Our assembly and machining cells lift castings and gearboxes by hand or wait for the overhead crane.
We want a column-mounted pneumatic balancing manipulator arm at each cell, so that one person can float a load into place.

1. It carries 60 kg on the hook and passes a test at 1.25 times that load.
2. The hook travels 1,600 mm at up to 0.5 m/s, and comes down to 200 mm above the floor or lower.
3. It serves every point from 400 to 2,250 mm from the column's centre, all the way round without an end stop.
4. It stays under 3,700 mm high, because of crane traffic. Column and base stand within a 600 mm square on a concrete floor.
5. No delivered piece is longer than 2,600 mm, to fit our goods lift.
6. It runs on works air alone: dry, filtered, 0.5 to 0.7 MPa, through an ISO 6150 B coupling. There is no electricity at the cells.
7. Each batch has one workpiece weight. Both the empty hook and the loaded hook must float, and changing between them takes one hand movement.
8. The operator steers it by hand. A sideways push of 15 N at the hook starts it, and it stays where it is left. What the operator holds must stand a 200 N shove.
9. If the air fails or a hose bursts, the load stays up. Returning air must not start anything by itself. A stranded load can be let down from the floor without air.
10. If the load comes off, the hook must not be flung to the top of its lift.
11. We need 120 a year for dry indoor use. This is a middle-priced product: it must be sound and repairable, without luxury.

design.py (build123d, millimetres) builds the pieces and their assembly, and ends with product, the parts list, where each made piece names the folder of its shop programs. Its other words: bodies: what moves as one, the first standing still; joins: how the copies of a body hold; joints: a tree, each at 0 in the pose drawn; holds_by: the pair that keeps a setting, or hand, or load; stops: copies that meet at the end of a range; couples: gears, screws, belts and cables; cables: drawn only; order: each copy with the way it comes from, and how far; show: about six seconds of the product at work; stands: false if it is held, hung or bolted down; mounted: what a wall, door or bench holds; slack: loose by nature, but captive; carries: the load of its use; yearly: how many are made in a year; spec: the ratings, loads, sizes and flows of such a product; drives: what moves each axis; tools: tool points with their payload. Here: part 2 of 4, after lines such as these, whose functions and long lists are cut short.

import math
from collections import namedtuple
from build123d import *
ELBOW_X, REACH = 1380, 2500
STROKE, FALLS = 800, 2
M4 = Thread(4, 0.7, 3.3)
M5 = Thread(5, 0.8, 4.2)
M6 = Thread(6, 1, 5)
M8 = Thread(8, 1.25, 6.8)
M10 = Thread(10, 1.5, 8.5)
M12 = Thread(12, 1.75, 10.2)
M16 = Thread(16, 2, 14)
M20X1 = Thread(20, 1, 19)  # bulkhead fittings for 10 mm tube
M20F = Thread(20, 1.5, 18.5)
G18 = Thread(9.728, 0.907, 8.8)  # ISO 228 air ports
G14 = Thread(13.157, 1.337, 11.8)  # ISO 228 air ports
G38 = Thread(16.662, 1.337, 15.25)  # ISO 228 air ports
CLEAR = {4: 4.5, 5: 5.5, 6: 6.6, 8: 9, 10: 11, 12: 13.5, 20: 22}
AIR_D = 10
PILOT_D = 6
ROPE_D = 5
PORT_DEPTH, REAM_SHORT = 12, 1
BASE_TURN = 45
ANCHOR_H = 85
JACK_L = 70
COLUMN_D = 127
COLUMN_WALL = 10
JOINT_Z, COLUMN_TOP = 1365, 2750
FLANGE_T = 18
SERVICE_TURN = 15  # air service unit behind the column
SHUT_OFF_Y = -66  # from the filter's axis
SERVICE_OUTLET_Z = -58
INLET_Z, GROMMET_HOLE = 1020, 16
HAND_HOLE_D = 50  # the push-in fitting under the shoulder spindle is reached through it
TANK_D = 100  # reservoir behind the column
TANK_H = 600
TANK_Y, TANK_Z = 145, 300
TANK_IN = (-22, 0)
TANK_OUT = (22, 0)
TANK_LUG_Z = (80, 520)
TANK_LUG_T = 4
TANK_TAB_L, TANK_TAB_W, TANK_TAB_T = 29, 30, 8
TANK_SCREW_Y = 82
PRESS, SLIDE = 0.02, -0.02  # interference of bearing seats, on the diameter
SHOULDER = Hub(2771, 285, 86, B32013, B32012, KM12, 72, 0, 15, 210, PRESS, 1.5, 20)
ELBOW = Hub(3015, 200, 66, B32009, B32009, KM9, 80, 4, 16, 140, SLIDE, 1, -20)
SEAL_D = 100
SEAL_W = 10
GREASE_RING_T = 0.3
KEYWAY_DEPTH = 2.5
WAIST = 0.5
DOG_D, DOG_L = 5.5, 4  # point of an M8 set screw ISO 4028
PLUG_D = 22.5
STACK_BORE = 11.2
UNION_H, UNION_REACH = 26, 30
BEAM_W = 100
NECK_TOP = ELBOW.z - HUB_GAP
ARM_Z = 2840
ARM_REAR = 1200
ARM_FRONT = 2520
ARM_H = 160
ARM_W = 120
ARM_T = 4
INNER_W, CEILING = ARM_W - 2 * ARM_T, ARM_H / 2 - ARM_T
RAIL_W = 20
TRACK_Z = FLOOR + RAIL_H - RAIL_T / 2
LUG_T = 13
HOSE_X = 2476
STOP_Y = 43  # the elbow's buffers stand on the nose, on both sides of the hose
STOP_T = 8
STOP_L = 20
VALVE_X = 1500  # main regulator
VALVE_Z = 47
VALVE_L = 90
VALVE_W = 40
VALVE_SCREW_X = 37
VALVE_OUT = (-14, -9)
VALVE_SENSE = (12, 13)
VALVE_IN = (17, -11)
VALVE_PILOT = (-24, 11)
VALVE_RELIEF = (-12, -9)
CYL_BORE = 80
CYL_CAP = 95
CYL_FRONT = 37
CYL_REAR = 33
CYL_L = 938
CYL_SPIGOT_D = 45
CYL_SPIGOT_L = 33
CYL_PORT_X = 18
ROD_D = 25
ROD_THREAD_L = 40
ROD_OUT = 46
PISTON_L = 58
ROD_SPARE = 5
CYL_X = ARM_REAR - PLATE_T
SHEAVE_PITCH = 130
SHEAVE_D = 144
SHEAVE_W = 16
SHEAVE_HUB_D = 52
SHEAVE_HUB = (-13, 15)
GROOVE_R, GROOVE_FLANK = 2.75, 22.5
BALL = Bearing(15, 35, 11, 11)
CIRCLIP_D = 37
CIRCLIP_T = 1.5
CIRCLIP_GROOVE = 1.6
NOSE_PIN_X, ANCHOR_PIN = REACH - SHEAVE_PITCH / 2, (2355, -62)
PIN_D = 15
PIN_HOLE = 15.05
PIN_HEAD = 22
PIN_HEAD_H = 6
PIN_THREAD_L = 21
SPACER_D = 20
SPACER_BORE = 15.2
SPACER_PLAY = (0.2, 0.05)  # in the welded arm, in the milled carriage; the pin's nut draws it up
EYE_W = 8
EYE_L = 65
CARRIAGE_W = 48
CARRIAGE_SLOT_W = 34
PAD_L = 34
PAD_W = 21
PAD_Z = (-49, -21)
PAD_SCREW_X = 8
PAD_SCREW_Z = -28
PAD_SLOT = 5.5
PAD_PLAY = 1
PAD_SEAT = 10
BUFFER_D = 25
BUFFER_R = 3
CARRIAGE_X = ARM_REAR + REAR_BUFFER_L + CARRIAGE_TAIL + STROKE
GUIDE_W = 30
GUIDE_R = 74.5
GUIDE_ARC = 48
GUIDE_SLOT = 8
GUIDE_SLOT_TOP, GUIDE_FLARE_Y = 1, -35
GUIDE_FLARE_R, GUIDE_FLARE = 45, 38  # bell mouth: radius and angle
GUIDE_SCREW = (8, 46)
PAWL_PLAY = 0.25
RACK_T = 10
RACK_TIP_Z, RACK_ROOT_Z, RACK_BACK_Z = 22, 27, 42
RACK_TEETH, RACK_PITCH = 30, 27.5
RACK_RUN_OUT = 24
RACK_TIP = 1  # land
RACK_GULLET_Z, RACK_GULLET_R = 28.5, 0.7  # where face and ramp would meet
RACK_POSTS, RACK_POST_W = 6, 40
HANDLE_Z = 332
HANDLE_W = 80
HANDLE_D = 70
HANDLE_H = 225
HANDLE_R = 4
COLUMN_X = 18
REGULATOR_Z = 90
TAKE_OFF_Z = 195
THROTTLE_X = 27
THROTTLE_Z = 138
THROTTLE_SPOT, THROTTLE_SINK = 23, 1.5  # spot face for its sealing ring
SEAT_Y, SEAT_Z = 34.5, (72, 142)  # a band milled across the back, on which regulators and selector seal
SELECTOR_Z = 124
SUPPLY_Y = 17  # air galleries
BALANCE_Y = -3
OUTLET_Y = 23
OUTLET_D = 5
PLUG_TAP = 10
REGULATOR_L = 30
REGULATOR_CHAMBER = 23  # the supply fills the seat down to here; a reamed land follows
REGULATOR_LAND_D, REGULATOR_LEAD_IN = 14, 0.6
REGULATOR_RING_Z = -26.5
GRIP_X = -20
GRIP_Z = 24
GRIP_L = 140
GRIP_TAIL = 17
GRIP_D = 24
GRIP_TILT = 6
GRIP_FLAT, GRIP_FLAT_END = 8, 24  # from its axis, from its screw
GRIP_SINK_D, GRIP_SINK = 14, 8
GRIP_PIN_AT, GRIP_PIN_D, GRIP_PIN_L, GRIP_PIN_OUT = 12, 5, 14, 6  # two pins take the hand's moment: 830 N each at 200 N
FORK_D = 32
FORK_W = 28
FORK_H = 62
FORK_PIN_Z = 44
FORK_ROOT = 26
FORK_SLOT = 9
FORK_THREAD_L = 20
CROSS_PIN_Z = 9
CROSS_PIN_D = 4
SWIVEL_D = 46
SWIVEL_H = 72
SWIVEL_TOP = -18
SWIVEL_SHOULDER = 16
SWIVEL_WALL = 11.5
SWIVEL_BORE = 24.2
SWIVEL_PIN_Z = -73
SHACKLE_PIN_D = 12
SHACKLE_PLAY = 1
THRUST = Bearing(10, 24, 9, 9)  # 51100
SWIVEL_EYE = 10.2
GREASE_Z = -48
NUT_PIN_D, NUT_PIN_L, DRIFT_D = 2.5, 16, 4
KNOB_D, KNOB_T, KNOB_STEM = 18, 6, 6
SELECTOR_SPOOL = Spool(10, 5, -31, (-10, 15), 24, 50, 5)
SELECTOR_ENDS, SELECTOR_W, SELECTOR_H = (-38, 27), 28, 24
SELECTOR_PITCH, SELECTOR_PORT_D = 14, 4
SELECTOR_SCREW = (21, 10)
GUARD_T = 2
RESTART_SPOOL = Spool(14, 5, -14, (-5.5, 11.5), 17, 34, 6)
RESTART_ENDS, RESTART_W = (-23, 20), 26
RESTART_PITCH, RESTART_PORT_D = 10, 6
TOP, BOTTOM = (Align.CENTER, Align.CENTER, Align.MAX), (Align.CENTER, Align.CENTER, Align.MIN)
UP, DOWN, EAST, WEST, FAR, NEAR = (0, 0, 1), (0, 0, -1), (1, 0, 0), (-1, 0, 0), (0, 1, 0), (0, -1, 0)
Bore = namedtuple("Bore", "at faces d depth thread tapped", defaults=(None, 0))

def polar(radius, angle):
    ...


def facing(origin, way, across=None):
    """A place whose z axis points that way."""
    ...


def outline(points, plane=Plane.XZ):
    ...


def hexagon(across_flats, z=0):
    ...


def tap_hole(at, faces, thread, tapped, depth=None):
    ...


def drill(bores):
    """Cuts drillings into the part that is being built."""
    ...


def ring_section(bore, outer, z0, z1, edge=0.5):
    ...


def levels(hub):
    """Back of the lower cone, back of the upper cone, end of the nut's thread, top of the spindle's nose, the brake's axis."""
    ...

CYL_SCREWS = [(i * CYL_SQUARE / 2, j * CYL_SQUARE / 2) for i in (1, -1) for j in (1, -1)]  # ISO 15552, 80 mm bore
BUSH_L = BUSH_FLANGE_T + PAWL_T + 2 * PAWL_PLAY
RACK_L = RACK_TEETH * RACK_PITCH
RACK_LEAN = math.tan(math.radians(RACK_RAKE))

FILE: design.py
def make_catch_rack():  # it hangs by its posts from the arm's roof
    """Starts at the tip of a tooth; y is the height in the arm."""
    tooth = [(0, RACK_TIP_Z), ((RACK_TIP_Z - RACK_GULLET_Z) * RACK_LEAN, RACK_GULLET_Z), (RACK_PITCH - RACK_TIP, RACK_TIP_Z)]
    teeth = [(x + k * RACK_PITCH, z) for k in range(RACK_TEETH - 1) for x, z in tooth]
    rear, last = -RACK_PITCH, RACK_L - RACK_PITCH
    front = last + RACK_RUN_OUT
    run_out = [(last, RACK_TIP_Z), (last + (RACK_TIP_Z - RACK_ROOT_Z) * RACK_LEAN, RACK_ROOT_Z), (front, RACK_ROOT_Z)]
    with BuildPart() as part:
        with BuildSketch() as sketch:
            Polygon((rear, RACK_TIP_Z), *teeth, *run_out, (front, CEILING), (rear, CEILING), align=None)
            fillet(sketch.vertices().filter_by_position(Axis.Y, RACK_GULLET_Z - 0.1, RACK_GULLET_Z + 0.1), RACK_GULLET_R)
            pitch = (front - rear - RACK_POST_W) / (RACK_POSTS - 1)
            with Locations(((rear + front) / 2, CEILING)), GridLocations(pitch, 0, RACK_POSTS - 1, 1):
                RectangleRounded(pitch - RACK_POST_W, 2 * (CEILING - RACK_BACK_Z), 10, mode=Mode.SUBTRACT)
        extrude(amount=RACK_T)
    return part.part


PAD_SLOT_DEPTH = CARRIAGE_W / 2 + PAD_W - (INNER_W / 2 - RAIL_W) + PAD_PLAY
PAD_BORES = [Bore((i * PAD_SCREW_X, PAD_SCREW_Z, PAD_W), UP, d, depth) for i in (1, -1) for d, depth in ((CLEAR[5], PAD_W), (10, PAD_W - PAD_SEAT))]


def make_slide_pad():
    """Stands on its seat; y is the height in the arm."""
    with BuildPart() as part:
        with Locations((0, PAD_Z[0], 0)):
            Box(PAD_L, PAD_Z[1] - PAD_Z[0], PAD_W, align=(Align.CENTER, Align.MIN, Align.MIN))
        with Locations((0, TRACK_Z, PAD_W)):
            Box(PAD_L, PAD_SLOT, PAD_SLOT_DEPTH, align=TOP, mode=Mode.SUBTRACT)
        drill(PAD_BORES)
    return part.part


GROOVE_CENTRE = (SHEAVE_PITCH - ROPE_D) / 2 + GROOVE_R
SEAT_R, LIP_R = (BALL.outer - PRESS) / 2, BALL.outer / 2 - 2.5
SHEAVE = [(LIP_R, SHEAVE_HUB[0]), (SHEAVE_HUB_D / 2, SHEAVE_HUB[0]), (SHEAVE_HUB_D / 2 + 5, -SHEAVE_W / 2), (SHEAVE_D / 2 - 0.5, -SHEAVE_W / 2),
          (SHEAVE_D / 2, 0.5 - SHEAVE_W / 2),
          (SHEAVE_D / 2, SHEAVE_W / 2 - 0.5), (SHEAVE_D / 2 - 0.5, SHEAVE_W / 2), (SHEAVE_HUB_D / 2 + 5, SHEAVE_W / 2),
          (SHEAVE_HUB_D / 2, SHEAVE_HUB[1]),
          (SEAT_R + 0.5, SHEAVE_HUB[1]), (SEAT_R, SHEAVE_HUB[1] - 0.5), (SEAT_R, -BALL.width), (LIP_R, -BALL.width)]


def make_sheave():
    flank = math.radians(GROOVE_FLANK)
    root = (GROOVE_CENTRE - GROOVE_R * math.sin(flank), GROOVE_R * math.cos(flank))
    mouth = (SHEAVE_D / 2 + 1, root[1] + (SHEAVE_D / 2 + 1 - root[0]) * math.tan(flank))
    with BuildPart() as part:
        revolve(outline(SHEAVE), Axis.Z)
        with BuildSketch(Plane.XZ):
            with BuildLine():
                Polyline(root, mouth, (mouth[0], -mouth[1]), (root[0], -root[1]))
                ThreePointArc(root, (GROOVE_CENTRE - GROOVE_R, 0), (root[0], -root[1]))
            make_face()
        revolve(axis=Axis.Z, mode=Mode.SUBTRACT)
        with Locations((0, 0, BALL.width)):
            Cylinder(CIRCLIP_D / 2, CIRCLIP_GROOVE, align=BOTTOM, mode=Mode.SUBTRACT)  # DIN 472, 35 mm
    return part.part


def pin_section(grip):
    """From the face under the head to the tip; the shank stops short of the washer."""
    r, shank, tip = PIN_D / 2, 1 - grip, -grip - PIN_THREAD_L
    return [(0, tip), (M12.d / 2 - 1.2, tip), (M12.d / 2, tip + 1.2), (M12.d / 2, shank), (r - 0.5, shank), (r, shank + 0.5), (r, 0), (0, 0)]


def make_pin(grip):
    with BuildPart() as part:
        revolve(outline(pin_section(grip)), Axis.Z)
        extrude(hexagon(PIN_HEAD), amount=PIN_HEAD_H)
    return part.part


def make_nose_pin():
    return make_pin(ARM_W)


CARRIAGE_GRIP = CARRIAGE_W + BUSH_L


def make_carriage_pin():
    return make_pin(CARRIAGE_GRIP)


def make_fork_pin():
    return make_pin(FORK_W)


NOSE_SPACER_L = INNER_W / 2 - BALL.width - SPACER_PLAY[0]
ANCHOR_SPACER_L = (INNER_W - EYE_W) / 2 - SPACER_PLAY[0]
CARRIAGE_SPACER_L = CARRIAGE_SLOT_W / 2 - BALL.width - SPACER_PLAY[1]


def make_spacer(length):
    with BuildPart() as part:
        revolve(outline(ring_section(SPACER_BORE, SPACER_D, 0, length, 0.3)), Axis.Z)
    return part.part


def make_nose_spacer():
    return make_spacer(NOSE_SPACER_L)


def make_anchor_spacer():
    return make_spacer(ANCHOR_SPACER_L)


def make_carriage_spacer():
    return make_spacer(CARRIAGE_SPACER_L)


GUIDE_BACK = ARM_FRONT - ARM_T - NOSE_PIN_X
GUIDE_TAPS = [tap_hole((GUIDE_BACK, GUIDE_SCREW[1], side * GUIDE_SCREW[0]), EAST, M5, 14) for side in (1, -1)]


def make_rope_guide():  # keeps the rope in the nose sheave, and leads it out through a bell mouth that is open to the front
    top, tip = polar(GUIDE_R, GUIDE_ARC), polar(GUIDE_R, -GUIDE_ARC)
    with BuildPart() as part:
        with BuildSketch():
            with BuildLine():
                Polyline(top, (top[0], top[1] + 4), (GUIDE_BACK, top[1] + 4), (GUIDE_BACK, -22))
                RadiusArc((GUIDE_BACK, -22), polar(GUIDE_R + 9, -GUIDE_ARC), GUIDE_R + 9)
                Line(polar(GUIDE_R + 9, -GUIDE_ARC), tip)
                RadiusArc(tip, top, -GUIDE_R)
            make_face()
        extrude(amount=GUIDE_W / 2, both=True)
        with BuildSketch(Plane.YZ):
            with BuildLine():
                flank = CenterArc((GUIDE_FLARE_Y, GUIDE_SLOT / 2 + GUIDE_FLARE_R), GUIDE_FLARE_R, 270, -GUIDE_FLARE)
                Line(flank @ 0, (GUIDE_SLOT_TOP, GUIDE_SLOT / 2))
                CenterArc((GUIDE_SLOT_TOP, 0), GUIDE_SLOT / 2, 0, 90)
                Line(flank @ 1, ((flank @ 1).X, 0))
                mirror(about=Plane.XZ)
            make_face()
        extrude(amount=GUIDE_BACK, dir=EAST, mode=Mode.SUBTRACT)
        drill(GUIDE_TAPS)
    return part.part


# ======== Handle

LEFT, FRONT = -HANDLE_W / 2, -HANDLE_D / 2
SELECTOR_PORTS = [k * SELECTOR_PITCH for k in (-2, -1, 0, 1)]  # along x: holding air, loaded pressure, outlet, empty pressure
SELECTOR_SCREWS = [(side * SELECTOR_SCREW[0], side * SELECTOR_SCREW[1]) for side in (1, -1)]
SUPPLY_X = SELECTOR_PORTS[0]
THROTTLE_FACE = (THROTTLE_X, FRONT + THROTTLE_SINK, THROTTLE_Z)
# Galleries, each shut at its mouth by a plug set in thread sealant
LONG_GALLERIES = [
    *[tap_hole((side * COLUMN_X, BALANCE_Y, 0), DOWN, G14, PORT_DEPTH, SELECTOR_Z + 4) for side in (-1, 1)],  # loaded and empty pressure
    tap_hole((0, OUTLET_Y, HANDLE_H), UP, G14, PORT_DEPTH, HANDLE_H - SELECTOR_Z + 4),  # the selector's outlet
]
CROSS_GALLERIES = [
    tap_hole((-LEFT, SUPPLY_Y, REGULATOR_Z), EAST, M8, PLUG_TAP, -LEFT + COLUMN_X),  # supply, across to both regulators
    tap_hole((-LEFT, OUTLET_Y, THROTTLE_Z), EAST, M8, PLUG_TAP, -LEFT),  # outlet, across to the throttle
]
FRONT_GALLERIES = [tap_hole((x, FRONT, z), NEAR, M8, PLUG_TAP, y - FRONT)  # a test port for the loaded pressure, and a take-off from the supply
                   for x, y, z in ((-COLUMN_X, BALANCE_Y, REGULATOR_Z), (SUPPLY_X, SUPPLY_Y, TAKE_OFF_Z))]
SELECTOR_BORES = [
    *[Bore((x, SEAT_Y, SELECTOR_Z), FAR, SELECTOR_PORT_D, SEAT_Y - y) for x, y in zip(SELECTOR_PORTS, (SUPPLY_Y, BALANCE_Y, OUTLET_Y, BALANCE_Y))],
    *[tap_hole((x, SEAT_Y, SELECTOR_Z - y), FAR, M4, 8) for x, y in SELECTOR_SCREWS],
]
REGULATOR_SEATS = [tap_hole((side * COLUMN_X, SEAT_Y, REGULATOR_Z), FAR, M20F, 11, REGULATOR_CHAMBER) for side in (-1, 1)]
REGULATOR_LANDS = [Bore(seat.at, FAR, REGULATOR_LAND_D, REGULATOR_L) for seat in REGULATOR_SEATS]
REGULATOR_OUTLETS = [Bore(seat.at, FAR, 8, SEAT_Y - BALANCE_Y) for seat in REGULATOR_SEATS]
THROTTLE_SEAT = Bore((THROTTLE_X, FRONT, THROTTLE_Z), NEAR, THROTTLE_SPOT, THROTTLE_SINK)
GRIP_PIN_HOLES = [Bore((GRIP_X + x, FRONT, GRIP_Z - z), NEAR, GRIP_PIN_D, GRIP_PIN_L - GRIP_PIN_OUT + 1)
                  for x, z in (polar(side * GRIP_PIN_AT, GRIP_TILT) for side in (1, -1))]
HANDLE_BORES = [
    Bore((0, 0, HANDLE_H), UP, 12.5, HANDLE_H / 2 + 2), Bore((0, 0, 0), DOWN, 12.5, HANDLE_H / 2 + 2),  # load rod
    tap_hole((SUPPLY_X, SUPPLY_Y, HANDLE_H), UP, G14, PORT_DEPTH, HANDLE_H - REGULATOR_Z),
    tap_hole(THROTTLE_FACE, NEAR, G14, PORT_DEPTH), Bore(THROTTLE_FACE, NEAR, OUTLET_D, OUTLET_Y - THROTTLE_FACE[1]),
    tap_hole((GRIP_X, FRONT, GRIP_Z), NEAR, M8, 16), *GRIP_PIN_HOLES,
    *REGULATOR_SEATS, *REGULATOR_OUTLETS, *SELECTOR_BORES, *LONG_GALLERIES, *CROSS_GALLERIES, *FRONT_GALLERIES,
]


def make_handle_body():
    with BuildPart() as part:
        with BuildSketch():
            RectangleRounded(HANDLE_W, HANDLE_D, HANDLE_R)
        extrude(amount=HANDLE_H)
        with Locations((0, SEAT_Y, SEAT_Z[0])):
            Box(HANDLE_W, HANDLE_R, SEAT_Z[1] - SEAT_Z[0], align=(Align.CENTER, Align.MIN, Align.MIN), mode=Mode.SUBTRACT)
        drill([THROTTLE_SEAT, *HANDLE_BORES])
        for land in REGULATOR_LANDS:
            drill([land._replace(d=land.d - 0.2), land._replace(depth=land.depth - REAM_SHORT)])
        with Locations(*[facing(seat.at, FAR) * Pos(0, 0, -REGULATOR_CHAMBER) for seat in REGULATOR_SEATS]):  # lead-in for the O-ring
            Cone(REGULATOR_LAND_D / 2, REGULATOR_LAND_D / 2 + REGULATOR_LEAD_IN, REGULATOR_LEAD_IN / math.tan(math.radians(30)), align=TOP,
                 mode=Mode.SUBTRACT)
    return part.part


ROD_TOP, ROD_STEP = HANDLE_H + FORK_THREAD_L, SWIVEL_TOP + 0.5
THRUST_Z = SWIVEL_TOP - SWIVEL_WALL - THRUST.width
ROD_TIP = THRUST_Z - 16
LOAD_ROD = [(0, ROD_TIP), (4, ROD_TIP), (5, ROD_TIP + 1), (5, THRUST_Z), (5 + PRESS / 4, THRUST_Z + 0.5), (5 + PRESS / 4, ROD_STEP),
            (6, ROD_STEP + 1), (6, ROD_TOP - 1.2), (4.8, ROD_TOP), (0, ROD_TOP)]
ROD_PIN_HOLES = [Bore((6, 0, HANDLE_H + CROSS_PIN_Z), EAST, CROSS_PIN_D, 12), Bore((0, -5, GREASE_Z), NEAR, NUT_PIN_D, 10)]


def make_load_rod():  # carries the load past the handle's body
    with BuildPart() as part:
        revolve(outline(LOAD_ROD), Axis.Z)
        drill(ROD_PIN_HOLES)
    return part.part


ROPE_FORK = [(0, 0), (FORK_D / 2 - 0.5, 0), (FORK_D / 2, 0.5), (FORK_D / 2, FORK_H - 3), (FORK_D / 2 - 3, FORK_H), (0, FORK_H)]
FORK_TAP = tap_hole((0, 0, 0), DOWN, M12, FORK_THREAD_L + 3, FORK_ROOT + 1)
FORK_BORES = [Bore((0, -FORK_W / 2, FORK_PIN_Z), NEAR, PIN_HOLE, FORK_W), Bore((FORK_D / 2, 0, CROSS_PIN_Z), EAST, CROSS_PIN_D, FORK_D)]


def make_rope_fork():
    with BuildPart() as part:
        revolve(outline(ROPE_FORK), Axis.Z)
        with Locations((0, 0, FORK_ROOT)):
            Box(FORK_D, FORK_SLOT, FORK_H, align=BOTTOM, mode=Mode.SUBTRACT)
        with Locations(*[(0, side * (FORK_W + FORK_D) / 2, FORK_ROOT) for side in (1, -1)]):
            Box(FORK_D, FORK_D, FORK_H, align=BOTTOM, mode=Mode.SUBTRACT)
        drill([FORK_TAP] + FORK_BORES)
    return part.part


SWIVEL = [(SWIVEL_BORE / 2, 0.5 - SWIVEL_H), (SWIVEL_BORE / 2 + 0.5, -SWIVEL_H), (SWIVEL_D / 2 - 1, -SWIVEL_H), (SWIVEL_D / 2, 1 - SWIVEL_H),
          (SWIVEL_D / 2, -SWIVEL_SHOULDER), (12, 0),
          (SWIVEL_EYE / 2, 0), (SWIVEL_EYE / 2, -SWIVEL_WALL), (SWIVEL_BORE / 2, -SWIVEL_WALL)]
SWIVEL_BORES = [Bore((SWIVEL_D / 2, 0, SWIVEL_PIN_Z - SWIVEL_TOP), EAST, SHACKLE_PIN_D + 2 * SHACKLE_PLAY, SWIVEL_D),
                tap_hole((0, -SWIVEL_D / 2, GREASE_Z - SWIVEL_TOP), NEAR, M6, 12, 12),  # the castle nut's pin goes in through the nipple's hole
                Bore((0, SWIVEL_D / 2, GREASE_Z - SWIVEL_TOP), FAR, DRIFT_D, 12)]  # and is driven out through this one


def make_swivel_body():
    with BuildPart() as part:
        revolve(outline(SWIVEL), Axis.Z)
        drill(SWIVEL_BORES)
    return part.part


GRIP_ROOT_R, GRIP_WAIST_R = 11, 9
GRIP = [(0, -GRIP_TAIL), (GRIP_ROOT_R - 1, -GRIP_TAIL), (GRIP_ROOT_R, 1 - GRIP_TAIL), (GRIP_ROOT_R, 20), (GRIP_WAIST_R, 35),
        (GRIP_D / 2, 85), (GRIP_D / 2, 105), (9, GRIP_L - 3), (6, GRIP_L), (0, GRIP_L)]
GRIP_EYE = Bore((0, GRIP_FLAT, 0), FAR, CLEAR[8], GRIP_FLAT + GRIP_ROOT_R)
GRIP_COUNTERBORE = Bore((0, -GRIP_ROOT_R, 0), NEAR, GRIP_SINK_D, GRIP_SINK)
GRIP_PIN_SEATS = [Bore((0, GRIP_FLAT, side * GRIP_PIN_AT), FAR, GRIP_PIN_D, GRIP_PIN_OUT + 1) for side in (1, -1)]


def make_grip():
    """Its flat is pinned and screwed to the handle's body: it only steers, and works no valve."""
    with BuildPart() as part:
        revolve(outline(GRIP), Axis.Z)
        with Locations((0, GRIP_FLAT, -GRIP_TAIL)):
            Box(GRIP_D, GRIP_D, GRIP_TAIL + GRIP_FLAT_END, align=(Align.CENTER, Align.MIN, Align.MIN), mode=Mode.SUBTRACT)
        drill([GRIP_EYE, GRIP_COUNTERBORE, *GRIP_PIN_SEATS])
    return part.part


# ======== Standard parts

def make_cap_screw(d, length):  # ISO 4762
    head, key = {4: (7, 3), 5: (8.5, 4), 8: (13, 6), 10: (16, 8), 12: (18, 10)}[d]
    with BuildPart() as part:
        revolve(outline([(0, -length), (d / 2 - 0.6, -length), (d / 2, 0.6 - length), (d / 2, 0), (head / 2, 0), (head / 2, 0.9 * d),
                         (head / 2 - 0.1 * d, d), (0, d)]), Axis.Z)
        extrude(hexagon(key, d), amount=-0.55 * d, mode=Mode.SUBTRACT)
    return part.part


def make_button_screw(d, length):  # ISO 7380
    head, key, high = 1.9 * d, {4: 2.5, 5: 3}[d], 0.55 * d
    with BuildPart() as part:
        with BuildSketch(Plane.XZ):
            with BuildLine():
                Polyline((0.4 * d, high), (0, high), (0, -length), (d / 2 - 0.5, -length), (d / 2, 0.5 - length), (d / 2, 0), (head / 2, 0),
                         (head / 2, 0.4))
                RadiusArc((head / 2, 0.4), (0.4 * d, high), -d)
            make_face()
        revolve(axis=Axis.Z)
        extrude(hexagon(key, high), amount=-0.6 * high, mode=Mode.SUBTRACT)
    return part.part


def make_set_screw(d, length):  # ISO 4026
    with BuildPart() as part:
        revolve(outline([(0, -length), (d / 2 - 0.6, -length), (d / 2, 0.6 - length), (d / 2, 0), (0, 0)]), Axis.Z)
        extrude(hexagon(round(d) / 2), amount=-0.4 * length, mode=Mode.SUBTRACT)
    return part.part


def make_dog_screw(length):  # ISO 4028 M8
    with BuildPart() as part:
        revolve(outline([(0, -length), (DOG_D / 2, -length), (DOG_D / 2, DOG_L - length), (M8.d / 2, DOG_L - length), (M8.d / 2, 0), (0, 0)]), Axis.Z)
        extrude(hexagon(4), amount=-5, mode=Mode.SUBTRACT)
    return part.part


def crowned(across_flats, high):
    """A hexagon with both ends chamfered."""
    r, edge = across_flats / 2, 0.06 * across_flats
    with BuildPart() as part:
        extrude(hexagon(across_flats), amount=high)
        revolve(outline([(0, 0), (r, 0), (1.16 * r, edge), (1.16 * r, high - edge), (r, high), (0, high)]), Axis.Z, mode=Mode.INTERSECT)
    return part.part


def make_nut(d, across_flats, high, insert=0):  # ISO 4032, ISO 4035; with an insert, ISO 7040
    with BuildPart() as part:
        add(crowned(across_flats, high))
        if insert:
            with Locations((0, 0, high)):
                Cone(0.47 * across_flats, 0.4 * across_flats, insert, align=BOTTOM)
        Hole(d / 2)
    return part.part


def make_castle_nut():  # DIN 935 M10
    with BuildPart() as part:
        add(crowned(16, 12))
        Hole(M10.d / 2)
        with Locations((0, 0, 12)), PolarLocations(0, 3, start_angle=30, angular_range=180):
            Box(20, 2.8, 4, align=TOP, mode=Mode.SUBTRACT)
    return part.part


def make_dowel(d, length):  # ISO 2338
    with BuildPart() as part:
        Cylinder(d / 2, length, align=BOTTOM)
        chamfer(part.edges().filter_by(GeomType.CIRCLE), 0.1 * d)
    return part.part


def make_levelling_bolt():  # ISO 4017
    with BuildPart() as part:
        add(crowned(24, 10))
        Cylinder(M16.d / 2, JACK_L, align=TOP)
        chamfer(part.edges().sort_by(Axis.Z)[0], 0.6)
    return part.part


def make_anchor_stud():  # it is bonded 170 deep into the concrete; that length is left off
    with BuildPart() as part:
        Cylinder(10, ANCHOR_H, align=BOTTOM)
        chamfer(part.edges().sort_by(Axis.Z)[-1], 1.5)
    return part.part


def make_ring(bore, outer, high):
    with BuildPart() as part:
        Cylinder(outer / 2, high, align=BOTTOM)
        Hole(bore / 2)
    return part.part


def make_o_ring(bore, cord):
    with BuildPart() as part:
        Torus((bore + cord) / 2, cord / 2)
    return part.part


def make_grommet(wall):
    with BuildPart() as part:
        a, b, c = AIR_D / 2 + 0.5, GROMMET_HOLE / 2, GROMMET_HOLE / 2 + 0.9
        revolve(outline([(a, 1.5), (c, 1.5), (c, 0), (b, 0), (b, -wall), (c, -wall), (c, -wall - 1.5), (a, -wall - 1.5)]), Axis.Z)
    return part.part


def make_hand_hole_cap():
    """Its flange is curved to the column, and its bead snaps in behind the wall; z = 0 is the column's crest."""
    r, inner = HAND_HOLE_D / 2 - 0.1, COLUMN_D / 2 - COLUMN_WALL
    catch = math.sqrt(inner**2 - (r + 0.6)**2) - COLUMN_D / 2
    with BuildPart() as part:
        revolve(outline([(0, 2), (r + 3, 2), (r + 3, -COLUMN_WALL), (0, -COLUMN_WALL)]), Axis.Z)
        with Locations(facing((0, 0, -COLUMN_D / 2), FAR)):
            Cylinder(COLUMN_D / 2, COLUMN_D, mode=Mode.SUBTRACT)
        revolve(outline([(r - 1.2, 1), (r, 1), (r, catch + 0.3), (r + 0.6, catch), (r - 0.4, catch - 3), (r - 1.2, catch - 3)]), Axis.Z)
        with Locations(facing((0, 0, -COLUMN_D / 2), FAR)):
            Cylinder(COLUMN_D / 2 + 1.5, COLUMN_D, mode=Mode.INTERSECT)
    return part.part


def make_spring_stack(stack):
    """Disc springs as fitted, face to face; the first and the last bear on their rims."""
    a, b, pitch = STACK_BORE / 2, PLUG_D / 2, stack.fitted / stack.discs
    rise = pitch - stack.thickness
    outside = [p for k in range(1, stack.discs, 2) for p in ((b, k * pitch - rise), (a + 1, k * pitch), (b, k * pitch + rise))]
    inside = [p for k in range(stack.discs - 2, 0, -2) for p in ((a, k * pitch + rise), (b - 1, k * pitch), (a, k * pitch - rise))]
    with BuildPart() as part:
        revolve(outline([(a, rise), (b - 1, 0), (b, 0), *outside, (b, stack.fitted), (b - 1, stack.fitted), (a, stack.fitted - rise), *inside]),
                Axis.Z)
    return part.part


def make_circlip():  # DIN 472
    with BuildPart() as part:
        with BuildSketch():
            Circle(CIRCLIP_D / 2)
            Circle(LIP_R + 0.5, mode=Mode.SUBTRACT)
            Rectangle(CIRCLIP_D, 9, align=(Align.MIN, Align.CENTER), mode=Mode.SUBTRACT)
        extrude(amount=CIRCLIP_T)
    return part.part


def raceway(bearing, z):
    """The radius of a cup's raceway, z above the back of its cone."""
    return bearing.outer / 2 - 2.5 - (z - bearing.width + bearing.cup) * math.tan(math.radians(15))


def make_bearing_cup(bearing):
    low, high, r = bearing.width - bearing.cup, bearing.width, bearing.outer / 2
    with BuildPart() as part:
        revolve(outline([(raceway(bearing, low), low), (r, low), (r, high - 1.2), (r - 1.2, high), (raceway(bearing, high), high)]), Axis.Z)
    return part.part


def make_bearing_cone(bearing):
    """Inner ring with its rollers and their cage."""
    r, high, roller = bearing.d / 2, bearing.width, (bearing.outer - bearing.d) / 9
    mid = high / 2 + 0.5
    path = lambda z: raceway(bearing, z) - (roller + 0.02) / math.cos(math.radians(15))
    with BuildPart() as part:
        revolve(outline([(r + 1.2, 0), (path(mid) - roller + 4, 0), (path(mid) - roller + 4, 3), (path(3), 3), (path(high - 3), high - 3),
                         (r + 3, high - 3), (r + 3, high), (r, high), (r, 1.2)]), Axis.Z)
        with Locations((0, 0, mid)), PolarLocations(path(mid), 22):
            Cylinder(roller, 0.6 * high, rotation=(0, -15, 0))
    return part.part


def make_grease_ring(bearing):
    """Lies under the upper cup and keeps its grease off the brake."""
    with BuildPart() as part:
        with BuildSketch(Plane.XY.offset(bearing.width)):
            Circle(bearing.outer / 2 - 0.2)
            Circle(bearing.d / 2 + 3.2, mode=Mode.SUBTRACT)
        extrude(amount=GREASE_RING_T)
    return part.part


def make_lip_seal(shaft):
    a, b = shaft / 2, SEAL_D / 2
    with BuildPart() as part:
        revolve(outline([(a + 1, 0), (b, 0), (b, SEAL_W), (b - 2.2, SEAL_W), (b - 2.2, 2.5), (a + 3.5, 2.5), (a + 3.5, 7), (a + 1, 7), (a, 5.5),
                         (a, 4.5)]), Axis.Z)
    return part.part


def make_lock_nut(nut, slot_w=7, slot_depth=3):  # DIN 981
    with BuildPart() as part:
        revolve(outline(ring_section(nut.thread.d, nut.outer, 0, nut.width, 0.8)), Axis.Z)
        with PolarLocations(nut.outer / 2, 4):
            Box(2 * slot_depth, slot_w, nut.width, align=BOTTOM, mode=Mode.SUBTRACT)
    return part.part


def make_tab_washer(nut):  # DIN 5406, one tooth bent up into the nut
    r = nut.outer / 2
    with BuildPart() as part:
        with BuildSketch():
            Circle(r - 3)
            with PolarLocations(r - 2, 13, start_angle=360 / 13, angular_range=360 * 12 / 13, endpoint=False):
                Rectangle(8, 6)
            Circle(nut.thread.d / 2 + 0.1, mode=Mode.SUBTRACT)
            with Locations((0, nut.thread.d / 2 - KEYWAY_DEPTH + 0.3)):
                Rectangle(nut.tab, 4, align=(Align.CENTER, Align.MIN))
        extrude(amount=nut.washer)
        with Locations((r - 3, 0, 0)):
            Box(3, 6, nut.washer, align=BOTTOM)
        with Locations((r - 2.1, 0, 0)):
            Box(1.2, 6, nut.washer + 5, align=BOTTOM)
    return part.part


def make_thrust_race():
    """Shaft washer with the balls."""
    with BuildPart() as part:
        Cylinder(THRUST.outer / 2 - 0.2, 2.6, align=BOTTOM)
        Hole(THRUST.d / 2)
        with Locations((0, 0, 4.2)), PolarLocations(8.6, 9):
            Sphere(2.2)
    return part.part


def make_buffer(length):
    with BuildPart() as part:
        Cylinder(BUFFER_D / 2, length, align=BOTTOM)
        fillet(part.edges().sort_by(Axis.Z)[-1], BUFFER_R)
        Cylinder(M6.d / 2, STOP_T, align=TOP)
    return part.part


def make_rope_eye():
    """Thimble with the rope laid round it and its ferrule; the rope leaves along z."""
    with BuildPart() as part:
        with BuildSketch(Plane.XZ):
            with BuildLine():
                CenterArc((0, 0), 14.5, 168, 204)
                Polyline(polar(14.5, 12), (4.5, 46), (-4.5, 46), polar(14.5, 168))
            make_face()
            with BuildLine():
                CenterArc((0, 0), PIN_D / 2 + 0.05, 165, 210)
                Polyline(polar(PIN_D / 2 + 0.05, 15), (0, 28), polar(PIN_D / 2 + 0.05, 165))
            make_face(mode=Mode.SUBTRACT)
        extrude(amount=EYE_W / 2, both=True)
        with Locations((0, 0, EYE_L)):
            Cylinder(6, 22, align=TOP)
    return part.part



SOCKET_L, STRAIGHT_H, THREAD_L = 14, 20, 8


def socket(at, way, tube, length):
    """A push-in socket whose mouth is at that point."""
    with Locations(facing(at, way)):
        Cylinder(tube / 2 + 3, length, align=TOP)
        Cylinder(tube / 2 + 4, 2, align=TOP)


def socket_bores(at, way, tube, length):
    return [Bore(at, way, tube, SOCKET_L), Bore(at, way, 0.65 * tube, length)]


def stud(thread, across_flats, high=6, length=THREAD_L):
    Cylinder(thread.d / 2, length, align=TOP)
    extrude(hexagon(across_flats), amount=high)


def make_straight_fitting(thread, across_flats, high=STRAIGHT_H):
    with BuildPart() as part:
        stud(thread, across_flats)
        socket((0, 0, high), UP, AIR_D, high)
        drill(socket_bores((0, 0, high), UP, AIR_D, high + THREAD_L))
    return part.part


ELBOW_H, ELBOW_REACH, NOSE_ELBOW_H = 24, 26, 18

def make_elbow_fitting(thread, across_flats, tube):
    with BuildPart() as part:
        stud(thread, across_flats, 8)
        Cylinder(tube / 2 + 3.5, ELBOW_H + tube / 2 + 3.5, align=BOTTOM)
        socket((ELBOW_REACH, 0, ELBOW_H), EAST, tube, ELBOW_REACH)
        drill(socket_bores((ELBOW_REACH, 0, ELBOW_H), EAST, tube,
                           ELBOW_REACH) + [Bore((0, 0, -THREAD_L), DOWN, 0.7 * tube, THREAD_L + ELBOW_H + tube / 2)])
    return part.part


BANJO_H = (22, 42)  # of the 6 mm and the 10 mm socket


def make_double_banjo():
    with BuildPart() as part:
        stud(G14, 17, 8)
        Cylinder(9, BANJO_H[1] + 9, align=BOTTOM)
        extrude(hexagon(14, BANJO_H[1] + 9), amount=4)
        for high, tube in zip(BANJO_H, (PILOT_D, AIR_D)):
            socket((ELBOW_REACH, 0, high), EAST, tube, ELBOW_REACH)
            drill(socket_bores((ELBOW_REACH, 0, high), EAST, tube, ELBOW_REACH))
        drill([Bore((0, 0, -THREAD_L), DOWN, 7, THREAD_L + BANJO_H[1] + 5)])
    return part.part


BULKHEAD_STEM = 18


def make_bulkhead_elbow():
    with BuildPart() as part:
        stud(M20X1, 24, 6, BULKHEAD_STEM)
        Cylinder(9, NOSE_ELBOW_H + 9.5, align=BOTTOM)
        socket((ELBOW_REACH, 0, NOSE_ELBOW_H), EAST, AIR_D, ELBOW_REACH)
        drill(socket_bores((ELBOW_REACH, 0, NOSE_ELBOW_H), EAST, AIR_D, ELBOW_REACH) + socket_bores((0, 0, -BULKHEAD_STEM), DOWN, AIR_D,
            BULKHEAD_STEM + NOSE_ELBOW_H + 5))
    return part.part


def make_bulkhead_union(tube):
    with BuildPart() as part:
        stud(M20X1, 24, 6, BULKHEAD_STEM)
        socket((0, 0, 16), UP, AIR_D, 16)
        drill([Bore((0, 0, 16), UP, AIR_D, SOCKET_L)] + socket_bores((0, 0, -BULKHEAD_STEM), DOWN, tube, BULKHEAD_STEM + 16))
    return part.part


def make_union_stem():
    with BuildPart() as part:
        stud(G14, 17, 5)
        Cylinder(5, 18, align=BOTTOM)
        with Locations((0, 0, 18)):
            Cylinder(6.5, 2, align=TOP)
        Hole(3.5)
    return part.part


def make_union_elbow():
    with BuildPart() as part:
        revolve(outline([(5.02, 5.3), (9, 5.3), (9, UNION_H + 7), (7, UNION_H + 9), (0, UNION_H + 9), (0, 18.1), (6.6, 18.1), (6.6, 15.95),
                         (5.02, 15.95)]), Axis.Z)
        with Locations(facing((UNION_REACH, 0, UNION_H), EAST)):
            Cylinder(7.5, UNION_REACH, align=TOP)
            Cylinder(8.5, 2, align=TOP)
        drill(socket_bores((UNION_REACH, 0, UNION_H), EAST, AIR_D, UNION_REACH) + [Bore((0, 0, 18), DOWN, 7, UNION_H - 14)])
    return part.part


def make_service_unit():
    """From the coupling on: filter regulator with gauge, check valve, lockable shut-off that vents the reservoir. It hangs by its bonnet."""
    outlet = (0, SHUT_OFF_Y, SERVICE_OUTLET_Z)
    with BuildPart() as part:
        with Locations((0, 20, 0)):
            Box(40, 40 - SHUT_OFF_Y, 40, align=(Align.CENTER, Align.MAX, Align.MAX))
        revolve(outline([(0, -125), (5, -125), (5, -116), (13, -114), (18, -104), (18, -40), (0, -40)]), Axis.Z)
        revolve(outline([(0, 0), (15, 0), (15, 18), (14, 18), (14, 46), (12, 48), (0, 48)]), Axis.Z)
        with Locations(facing((-20, SHUT_OFF_Y, -20), WEST)):
            Cylinder(13, 10, align=BOTTOM)
            Box(30, 8, 22, align=BOTTOM)
        with Locations(facing((0, SHUT_OFF_Y - 20, -20), NEAR)):
            Cone(8, 6, 18, align=BOTTOM)  # its silencer
        with Locations(facing((-20, 0, -20), WEST)):
            Cylinder(19, 18, align=BOTTOM)
        with Locations(facing((0, 20, -20), FAR)):
            Cylinder(8, 8, align=BOTTOM)
            Cylinder(6, 28, align=BOTTOM)  # ISO 6150 B coupling plug
        socket(outlet, DOWN, AIR_D, 18)
        drill(socket_bores(outlet, DOWN, AIR_D, -16 - SERVICE_OUTLET_Z) + [Bore((0, 48, -20), FAR, 6, 48 - SHUT_OFF_Y)])
    return part.part


TANK_PORTS = [*[tap_hole((*port, TANK_H), UP, G14, PORT_DEPTH, PORT_DEPTH) for port in (TANK_IN, TANK_OUT)],
              tap_hole((0, 0, 0), DOWN, G14, PORT_DEPTH, PORT_DEPTH + 1)]


def make_reservoir():
    """Its floor falls toward the drain."""
    r, lug = TANK_D / 2, TANK_SCREW_Y - TANK_Y
    with BuildPart() as part:
        revolve(outline([(0, 0), (r - 14, 0), (r, 14), (r, TANK_H - 10), (r - 10, TANK_H), (0, TANK_H)]), Axis.Z)
        with Locations(*[(TANK_TAB_T / 2, lug - 12, z) for z in TANK_LUG_Z]):
            Box(TANK_LUG_T, TANK_TAB_L, TANK_TAB_W, align=(Align.MIN, Align.MIN, Align.CENTER))
        revolve(outline([(0, PORT_DEPTH), (8, PORT_DEPTH), (r - 2.5, 18), (r - 2.5, TANK_H - PORT_DEPTH), (0, TANK_H - PORT_DEPTH)]), Axis.Z,
                mode=Mode.SUBTRACT)
        drill(TANK_PORTS + [Bore((TANK_TAB_T / 2 + TANK_LUG_T, lug, z), EAST, CLEAR[8], TANK_LUG_T) for z in TANK_LUG_Z])
    return part.part


def make_drain_cock():
    with BuildPart() as part:
        stud(G14, 17, 24)
        Cone(7, 4, 36, align=BOTTOM)
        with Locations(facing((0, 0, 14), FAR)):
            Cylinder(4, 14, align=BOTTOM)
            with Locations((0, 0, 14)):
                Box(24, 6, 5, align=BOTTOM)
        drill([Bore((0, 0, -THREAD_L), DOWN, 6, 16), Bore((0, 0, 36), UP, 4, 16)])
    return part.part


def make_main_regulator():
    """Its face y = 0 lies on the arm's far wall."""
    pilot = (VALVE_L / 2 + 12, *VALVE_PILOT)
    with BuildPart() as part:
        with Locations((0, -VALVE_W / 2, 0)):
            Box(VALVE_L, VALVE_W, VALVE_W + 4)
        chamfer(part.edges().filter_by(Axis.X), 2)
        socket(pilot, EAST, PILOT_D, 12)
        drill([*socket_bores(pilot, EAST, PILOT_D, 20), *REGULATOR_PORTS, Bore((VALVE_IN[0], -14, VALVE_IN[1]), EAST, 6.5, VALVE_IN[0] - VALVE_OUT[0])])
    return part.part


REGULATOR_PORTS = [tap_hole((VALVE_OUT[0], 0, VALVE_OUT[1]), FAR, G14, 11, 18), tap_hole((VALVE_SENSE[0], 0, VALVE_SENSE[1]), FAR, G18, 11),
                   tap_hole((VALVE_L / 2, *VALVE_RELIEF), EAST, G18, 11), tap_hole((VALVE_IN[0], 0, VALVE_IN[1]), FAR, G14, 11, 18),
                   *[tap_hole((side * VALVE_SCREW_X, 0, 0), FAR, M5, 8, 8) for side in (1, -1)]]


def make_relief_valve():
    with BuildPart() as part:
        stud(G18, 14)
        Cylinder(6.5, 30, align=BOTTOM)
        with Locations(facing((0, 0, 14), FAR)):
            Hole(1.5)
    return part.part


BLOCK_IN, BLOCK_SENSE = 30, 50


def make_blocking_valve():
    with BuildPart() as part:
        stud(G38, 22)
        Cylinder(11, BLOCK_SENSE + 9, align=BOTTOM)
        socket((ELBOW_REACH, 0, BLOCK_IN), EAST, AIR_D, ELBOW_REACH)
        socket((0, -ELBOW_REACH, BLOCK_SENSE), NEAR, PILOT_D, ELBOW_REACH)
        drill(socket_bores((ELBOW_REACH, 0, BLOCK_IN), EAST, AIR_D, ELBOW_REACH) + socket_bores((0, -ELBOW_REACH, BLOCK_SENSE), NEAR, PILOT_D,
            20) + [Bore((0, 0, -THREAD_L), DOWN, 8, THREAD_L + BLOCK_IN + 5)])
    return part.part


FUSE_L = 34


def make_flow_fuse():
    with BuildPart() as part:
        stud(G38, 22, FUSE_L)
        Hole(4)
        drill([FUSE_PORT])
    return part.part


FUSE_PORT = tap_hole((0, 0, FUSE_L), UP, G38, 11, 11)


CROSS_W, CROSS_L, CROSS_SIDE = 26, 40, 22
CROSS_PORTS = [tap_hole((0, 0, CROSS_L), UP, G38, 11, 11),
               *[tap_hole((way[0] * CROSS_W / 2, way[1] * CROSS_W / 2, CROSS_SIDE), way, G18, 8.5, CROSS_W / 2) for way in (FAR, WEST, NEAR)]]


def make_port_cross():  # no valve and no tube lies between it and the piston
    with BuildPart() as part:
        Cylinder(G38.d / 2, THREAD_L, align=TOP)
        Box(CROSS_W, CROSS_W, CROSS_L, align=BOTTOM)
        Hole(5)
        drill(CROSS_PORTS)
    return part.part


RELAY_D, RELAY_H = 38, 50
RELAY_REFERENCE, RELAY_IN, RELAY_OUT = (34, 0, 16), (ELBOW_REACH, 0, 40), (0, ELBOW_REACH, 40)


def make_match_relay():
    """Its diaphragm weighs the pressure at its stud against that at its lower socket, and works the valve above."""
    sockets = (RELAY_REFERENCE, EAST), (RELAY_IN, EAST), (RELAY_OUT, FAR)
    with BuildPart() as part:
        stud(G18, 14)
        revolve(outline([(0, 6), (RELAY_D / 2 - 2, 6), (RELAY_D / 2, 8), (RELAY_D / 2, 24), (RELAY_D / 2 - 2, 26), (11, 26), (11, RELAY_H - 1),
                         (10, RELAY_H), (0, RELAY_H)]), Axis.Z)
        for mouth, way in sockets:
            socket(mouth, way, PILOT_D, ELBOW_REACH)
        for mouth, way in sockets:
            drill(socket_bores(mouth, way, PILOT_D, ELBOW_REACH + 1))
        drill([Bore((0, 0, -THREAD_L), DOWN, 4, 20), Bore((0, 0, RELAY_H), UP, 3, 5)])
    return part.part


def make_lowering_valve():
    with BuildPart() as part:
        stud(G18, 14)
        Cylinder(6.5, 16, align=BOTTOM)
        Cylinder(3, 21, align=BOTTOM)
        with Locations((0, 0, 21)):
            Cylinder(8, 3, align=BOTTOM)
        drill([Bore((0, 0, -THREAD_L), DOWN, 4, 12), Bore((6.5, 0, 11), EAST, 1, 4)])
    return part.part


def make_gauge():
    """Its dial faces along x."""
    with BuildPart() as part:
        stud(G18, 12, 14)
        with Locations(facing((0, 0, 32), EAST)):
            Cylinder(20, 22)
        drill([Bore((11, 0, 32), EAST, 36, 1), Bore((0, 0, -THREAD_L), DOWN, 2, 12)])
    return part.part


def make_silencer():
    with BuildPart() as part:
        stud(G38, 19, 5)
        Cone(9, 7, 22, align=BOTTOM)
        Hole(3)
    return part.part


def make_tube_clip(tube, high):
    with BuildPart() as part:
        Box(20, tube + 10, 2, align=BOTTOM)
        Box(10, tube + 4, high + tube / 2 + 2, align=BOTTOM)
        with Locations(facing((0, 0, high), EAST)):
            Hole(tube / 2 + 0.2)
    return part.part


FACE_GROOVE = 1.15


def make_pilot_regulator():
    """An O-ring under its flange keeps the supply in, and one on its nose keeps it from the outlet. It relieves through the vent in its bonnet."""
    nose, tip, ring = REGULATOR_LAND_D / 2 - 0.05, 1.5 - REGULATOR_L, REGULATOR_RING_Z
    with BuildPart() as part:
        stud(M20F, 24, 6, 9)
        revolve(outline([(0, tip), (nose, tip), (nose, ring - 1), (nose - 1.15, ring - 1), (nose - 1.15, ring + 1), (nose, ring + 1), (nose, 0),
                         (14, 0), (14, 2), (11, 2), (11, 24), (13, 24), (13, 36), (11, 38), (0, 38)]), Axis.Z)
        revolve(outline([(10.4, 0), (12.4, 0), (12.4, FACE_GROOVE), (10.4, FACE_GROOVE)]), Axis.Z, mode=Mode.SUBTRACT)
        with Locations(facing((0, 0, SUPPLY_Y - SEAT_Y), EAST)):
            Hole(2)
        drill([Bore((0, 0, tip), DOWN, 5, 14), Bore((0, 11, 14), FAR, 2, 6)])
    return part.part


def make_spool(spool):  # its seals, its return spring and the piston by which the air holds it in are left undrawn
    r, root, stem, knob, (start, end) = spool.d / 2 - 0.01, spool.root / 2, KNOB_STEM / 2 - 0.01, KNOB_D / 2, spool.groove
    face = spool.knob + KNOB_T
    with BuildPart() as part:
        revolve(outline([(spool.tail, 0), (spool.tail, r), (start, r), (start, root), (end, root), (end, r), (spool.shoulder, r),
                         (spool.shoulder, stem), (spool.knob, stem), (spool.knob, knob), (face - 1.5, knob), (face, knob - 1.5), (face, 0)]), Axis.X)
    return part.part


def spool_bores(spool, front, z):
    return [Bore((spool.shoulder, 0, z), EAST, spool.d, spool.shoulder - spool.tail + spool.stroke),
            Bore((front, 0, z), EAST, KNOB_STEM, front - spool.shoulder)]


SELECTOR_RING = (5, 1.5)


def make_selector_body():
    """It lies on the handle's back, with an O-ring in a recess round each port. Two guards stand proud of the knob."""
    (rear, front), guard = SELECTOR_ENDS, SELECTOR_SPOOL.knob + KNOB_T + 2
    with BuildPart() as part:
        with Locations((rear, 0, 0)):
            Box(guard - rear, SELECTOR_W, SELECTOR_H, align=(Align.MIN, Align.CENTER, Align.MIN))
        fillet(part.edges().filter_by(Axis.Z).group_by(Axis.X)[-1], 8)
        with Locations((front, 0, SELECTOR_H / 2)):
            Box(guard - front, SELECTOR_W, SELECTOR_H - 2 * GUARD_T, align=(Align.MIN, Align.CENTER, Align.CENTER), mode=Mode.SUBTRACT)
        drill(spool_bores(SELECTOR_SPOOL, front, SELECTOR_H / 2))
        drill([Bore((x, 0, 0), DOWN, d, depth) for x in SELECTOR_PORTS
               for d, depth in ((SELECTOR_PORT_D, SELECTOR_H / 2), (SELECTOR_RING[0] + 2 * SELECTOR_RING[1], FACE_GROOVE))])
        drill([Bore((x, y, SELECTOR_H), UP, CLEAR[4], SELECTOR_H) for x, y in SELECTOR_SCREWS])
    return part.part


RESTART_Z = 6 + RESTART_W / 2
RESTART_OUT = (RESTART_PITCH, 0, RESTART_Z + RESTART_W / 2 + 16)


def make_restart_body():
    """Along its spool lie the inlet in its stud, the outlet on top and the exhaust at the side."""
    rear, front = (RESTART_PITCH + x for x in RESTART_ENDS)
    with BuildPart() as part:
        stud(G14, 17)
        with Locations(((rear + front) / 2, 0, RESTART_Z)):
            Box(front - rear, RESTART_W, RESTART_W)
        socket(RESTART_OUT, UP, AIR_D, 16)
        with Locations((RESTART_PITCH, 0, 0)):
            drill(spool_bores(RESTART_SPOOL, RESTART_ENDS[1], RESTART_Z))
        drill([*socket_bores(RESTART_OUT, UP, AIR_D, RESTART_OUT[2] - RESTART_Z), Bore((0, 0, -THREAD_L), DOWN, RESTART_PORT_D, THREAD_L + RESTART_Z),
               Bore((2 * RESTART_PITCH, RESTART_W / 2, RESTART_Z), FAR, RESTART_PORT_D, RESTART_W / 2)])
    return part.part


THROTTLE_OUT, THROTTLE_H = 16, 70


def make_throttle():
    """Banjo needle valve; its socket points along y."""
    with BuildPart() as part:
        stud(G14, 19, 5)
        Cylinder(10.5, 27, align=BOTTOM)
        extrude(hexagon(12, 27), amount=4)
        Cylinder(5, 40, align=BOTTOM)
        socket((0, THROTTLE_H, THROTTLE_OUT), FAR, AIR_D, THROTTLE_H)
        with Locations(facing((0, 30, THROTTLE_OUT), FAR)):
            extrude(Plane((0, 30, THROTTLE_OUT), x_dir=EAST, z_dir=FAR) * hexagon(19), amount=18)
        drill(socket_bores((0, THROTTLE_H, THROTTLE_OUT), FAR, AIR_D, THROTTLE_H) + [Bore((0, 0, -THREAD_L), DOWN, 7, THREAD_L + THROTTLE_OUT + 5)])
    return part.part


def make_grease_nipple():  # DIN 71412 A
    with BuildPart() as part:
        stud(M6, 7, 3, 6)
        revolve(outline([(0, 3), (2.5, 3), (2.5, 6), (3.2, 8), (2, 10), (0, 10)]), Axis.Z)
    return part.part


# ======== Cylinder, bought; z runs along the rod from the front cap's face

BARREL_L = CYL_L - CYL_FRONT - CYL_REAR
FRONT_PORT = Bore((0, CYL_CAP / 2, -CYL_PORT_X), FAR, 10, CYL_CAP / 2 - ROD_D / 2, G38, 11)
REAR_PORT = Bore((0, CYL_CAP / 2, CYL_PORT_X - CYL_L), FAR, 10, CYL_CAP / 2, G38, 11)
ROD_L = ROD_OUT + CYL_L - CYL_REAR - PISTON_L


def make_front_cap():
    with BuildPart() as part:
        with BuildSketch():
            RectangleRounded(CYL_CAP, CYL_CAP, 7)
        extrude(amount=-CYL_FRONT)
        Cylinder(CYL_SPIGOT_D / 2, CYL_SPIGOT_L, align=BOTTOM)
        chamfer(part.edges().sort_by(Axis.Z)[-1], 1)
        Hole(ROD_D / 2 + 0.03)
        drill([FRONT_PORT, Bore((0, 0, -CYL_FRONT), DOWN, 36, CYL_FRONT - 10), *[Bore((x, y, 0), UP, M10.d, CYL_FRONT) for x, y in CYL_SCREWS]])
    return part.part


def make_rear_cap():
    with BuildPart() as part:
        with BuildSketch(Plane.XY.offset(-CYL_L)):
            RectangleRounded(CYL_CAP, CYL_CAP, 7)
        extrude(amount=CYL_REAR)
        drill([REAR_PORT, Bore((0, 0, CYL_REAR - CYL_L), UP, 36, CYL_REAR - 10), Bore((0, 0, -CYL_L), DOWN, CYL_SPIGOT_D, 4),
               *[Bore((x, y, -CYL_L), DOWN, M10.d, CYL_REAR) for x, y in CYL_SCREWS]])
    return part.part


def make_tie_rod():
    with BuildPart() as part:
        Cylinder(M10.d / 2, BARREL_L + 30)
    return part.part


def make_piston_rod():
    """Rod and piston; z = 0 is the shoulder behind the thread."""
    r, rod, back = CYL_BORE / 2 - 0.2, ROD_D / 2, -ROD_L - PISTON_L
    with BuildPart() as part:
        revolve(outline([(0, ROD_THREAD_L), (9, ROD_THREAD_L), (10, ROD_THREAD_L - 1), (10, 0), (rod, 0), (rod, -ROD_L), (r, -ROD_L), (r, back),
                         (0, back)]), Axis.Z)
        for z, width, root in PISTON_RINGS:
            revolve(outline([(root / 2, z), (r + 1, z), (r + 1, z + width), (root / 2, z + width)]), Axis.Z, mode=Mode.SUBTRACT)
        with Locations((0, 16, -2), (0, -16, -2)):
            Box(ROD_D, 10, 10, align=TOP, mode=Mode.SUBTRACT)  # spanner flats
    return part.part


PISTON_RINGS = [(-ROD_L - 14, 7, 70), (-ROD_L - 44, 20, 75)]  # seal, guide ring: start, width, root


# ======== Hook, bought; the origin is on the shackle pin

BAIL_GAP, BAIL_EAR, BAIL_DROP, HOOK_SEAT = 52, 16, 76, -181
HOOK_PATH = [(0, -86, 11, 11), (-2, -104, 10, 9), (-12, -124, 10, 8), (-23, -146, 11, 8), (-26, -166, 12, 9), (-18, -185, 12, 9), (0, -193, 12, 9),
             (17, -187, 10, 8), (28, -172, 7, 7), (32, -156, 5, 5), (34, -146, 3.5, 3.5)]  # x, z, half depth, half width
LATCH_PIVOT, LATCH_TIP = (3, -98), (24.5, -160)


def make_hook_bail():
    leg = (BAIL_GAP + BAIL_EAR) / 2
    with BuildPart() as part:
        with BuildLine(Plane.XZ):
            FilletPolyline((-leg, -8), (-leg, 10 - BAIL_DROP), (leg, 10 - BAIL_DROP), (leg, -8), radius=22)
        with BuildSketch(Plane((-leg, 0, -8))):
            Circle(6)
        sweep()
        with Locations(facing((BAIL_GAP / 2, 0, 0), EAST), facing((-BAIL_GAP / 2, 0, 0), WEST)):
            Cylinder(15, BAIL_EAR, align=BOTTOM)
        with Locations((0, 0, -BAIL_DROP)):
            Cylinder(16, 21, align=BOTTOM)
        drill([Bore((0, 0, -BAIL_DROP), DOWN, 14.2, 21), Bore((BAIL_GAP, 0, 0), EAST, SHACKLE_PIN_D + 0.2, BAIL_GAP),
               Bore((-BAIL_GAP, 0, 0), WEST, SHACKLE_PIN_D, BAIL_GAP)])
    return part.part


def make_hook():
    spots = [Vector(x, 0, z) for x, z, *_ in HOOK_PATH]
    ways = [Vector(DOWN)] + [after - before for before, after in zip(spots, spots[2:])] + [spots[-1] - spots[-2]]
    with BuildPart() as part:
        for spot, way, (*_, depth, width) in zip(spots, ways, HOOK_PATH):
            with BuildSketch(Plane(spot, x_dir=FAR, z_dir=way)):
                Ellipse(width, depth)
        loft()
        revolve(outline([(0, -88), (13, -88), (13, -BAIL_DROP - 0.3), (7, -BAIL_DROP - 0.3), (7, 38 - BAIL_DROP), (0, 38 - BAIL_DROP)]), Axis.Z)
        extrude(hexagon(22, 21 - BAIL_DROP), amount=12)
        with Locations(facing((LATCH_PIVOT[0], 0, LATCH_PIVOT[1]), NEAR)):
            Hole(2.5)
    return part.part


def make_hook_latch():
    """A pressed channel that straddles the hook's neck."""
    run = Vector(LATCH_TIP[0] - LATCH_PIVOT[0], LATCH_TIP[1] - LATCH_PIVOT[1])
    with BuildPart() as part:
        with BuildSketch(Plane.XZ):
            with BuildLine():
                CenterArc((0, 0), 6, 90, 180)
                Polyline((0, -6), (run.length, -5), (run.length, 1), (22, 8), (0, 6))
            make_face()
            Circle(2.5, mode=Mode.SUBTRACT)
        extrude(amount=12, both=True)
        extrude(outline([(-8, -9), (run.length + 1, -9), (run.length + 1, -0.4), (22, 6.8), (20, 9), (-8, 9)]), amount=11, both=True,
                mode=Mode.SUBTRACT)
    return part.part


def make_latch_rivet():
    with BuildPart() as part:
        revolve(outline([(0, -14), (4, -14), (6, -12), (2.5, -12), (2.5, 12), (6, 12), (4, 14), (0, 14)]), Axis.Z)
    return part.part


def make_shackle_pin():
    span = BAIL_GAP + 2 * BAIL_EAR
    with BuildPart() as part:
        Cylinder(SHACKLE_PIN_D / 2, span, align=TOP)
        Cylinder(9, 4, align=BOTTOM)
        extrude(hexagon(6, 4), amount=-5, mode=Mode.SUBTRACT)
    return part.part


# ======== Places

BASE = Rot(0, 0, BASE_TURN)
SERVICE = Rot(0, 0, SERVICE_TURN)
TANK_FOOT = SERVICE * Pos(0, TANK_Y, TANK_Z)
TANK = TANK_FOOT * Pos(0, 0, TANK_H)
RESTART = TANK * Pos(*TANK_OUT, 0) * Rot(0, 0, 90)
QUARTERS = [Rot(0, 0, 90 * k) for k in range(4)]
SHOULDER_AT, ELBOW_AT = Pos(0, 0, SHOULDER.z), Pos(ELBOW_X, 0, ELBOW.z)
HUBS = [(SHOULDER_AT * Rot(0, 0, SHOULDER.turn), SHOULDER), (ELBOW_AT * Rot(0, 0, ELBOW.turn), ELBOW)]
BRAKE_WAYS = [(*polar(1, 90 + hub.turn), 0) for hub in (SHOULDER, ELBOW)]
NECK, ARM, HANDLE = Pos(ELBOW_X, 0, NECK_TOP), Pos(0, 0, ARM_Z), Pos(REACH, 0, HANDLE_Z)
CARRIAGE = Pos(CARRIAGE_X, 0, ARM_Z)
CYLINDER = facing((CYL_X, 0, ARM_Z), EAST, DOWN)
PORT_CROSS = ARM * facing((CYL_X - CYL_PORT_X, CYL_CAP / 2, 0), FAR)
MATCH_RELAY = PORT_CROSS * facing(CROSS_PORTS[3].at, NEAR)
BLOCKING_VALVE = PORT_CROSS * Pos(0, 0, CROSS_L + FUSE_L)
REAR_FUSE = CYLINDER * facing(REAR_PORT.at, FAR)
CLEATS = [ARM * facing((ARM_REAR + LUG_T, 0, 0), WEST, across) for across in (FAR, NEAR)]
ROD_X = CYL_X + ROD_OUT + ROD_SPARE + STROKE
PISTON = facing((ROD_X, 0, ARM_Z), EAST, DOWN)
SHEAVES = [facing((x, 0, ARM_Z), NEAR) for x in (CARRIAGE_X, NOSE_PIN_X)]
ANCHOR = facing((ANCHOR_PIN[0], 0, ARM_Z + ANCHOR_PIN[1]), NEAR)
FORK_PIN = HANDLE * facing((0, 0, HANDLE_H + FORK_PIN_Z), NEAR)
PINS = [(SHEAVES[0], CARRIAGE_W), (SHEAVES[1], ARM_W), (ANCHOR, ARM_W), (FORK_PIN, FORK_W)]
VALVE = Pos(VALVE_X, INNER_W / 2, ARM_Z + VALVE_Z)
SELECTOR = HANDLE * facing((0, SEAT_Y, SELECTOR_Z), FAR)
GRIP_AT = HANDLE * facing((GRIP_X, FRONT - GRIP_FLAT, GRIP_Z), UP) * Rot(0, GRIP_TILT - 90, 0)
THROTTLE = HANDLE * facing(THROTTLE_FACE, NEAR)
PILOT_REGULATORS = [HANDLE * facing(seat.at, FAR) for seat in REGULATOR_SEATS]
PAWL = SHEAVES[0] * Pos(0, 0, CARRIAGE_W / 2 + PAWL_PLAY)
CHEEKS = [NECK * facing((0, side * ARM_W / 2, 0), (0, side, 0), (-side, 0, 0)) for side in (-1, 1)]
HOOK = HANDLE * Pos(0, 0, SWIVEL_PIN_Z - SHACKLE_PLAY)
FLIP = Rot(180, 0, 0)
STOP_CORNER = (HOSE_X - ELBOW_X - BUFFER_D / 2 + BUFFER_R, STOP_Y + STOP_T + STOP_L - BUFFER_R)  # where a buffer meets the beam, from the elbow
ELBOW_SWING = round(180 - math.degrees(math.asin((BEAM_W / 2 + BUFFER_R) / math.hypot(*STOP_CORNER)) + math.atan2(*STOP_CORNER[::-1])), 2)
STOPS = [ARM * facing((HOSE_X, side * STOP_Y, ARM_H / 2), (0, side, 0), (-side, 0, 0)) for side in (-1, 1)]
RIB_FACES = [(JOINT_Z - FLANGE_T, -1), (JOINT_Z + FLANGE_T, 1), (COLUMN_TOP - FLANGE_T, -1)]
LATCH_TURN = math.degrees(math.atan2(LATCH_PIVOT[1] - LATCH_TIP[1], LATCH_TIP[0] - LATCH_PIVOT[0]))


def bearings(place, hub):
    lower, upper, *_ = levels(hub)
    return [place * Pos(0, 0, lower), place * Pos(0, 0, upper) * FLIP]


def brake(place, hub, out):
    """On the brake's axis, so far out from the spindle's waist."""
    return place * facing((0, hub.bearing.d / 2 - WAIST + out, levels(hub)[4]), FAR)


def spot(place, *point):
    return [round(v, 2) for v in (place * Pos(*(point or (0, 0, 0)))).position]
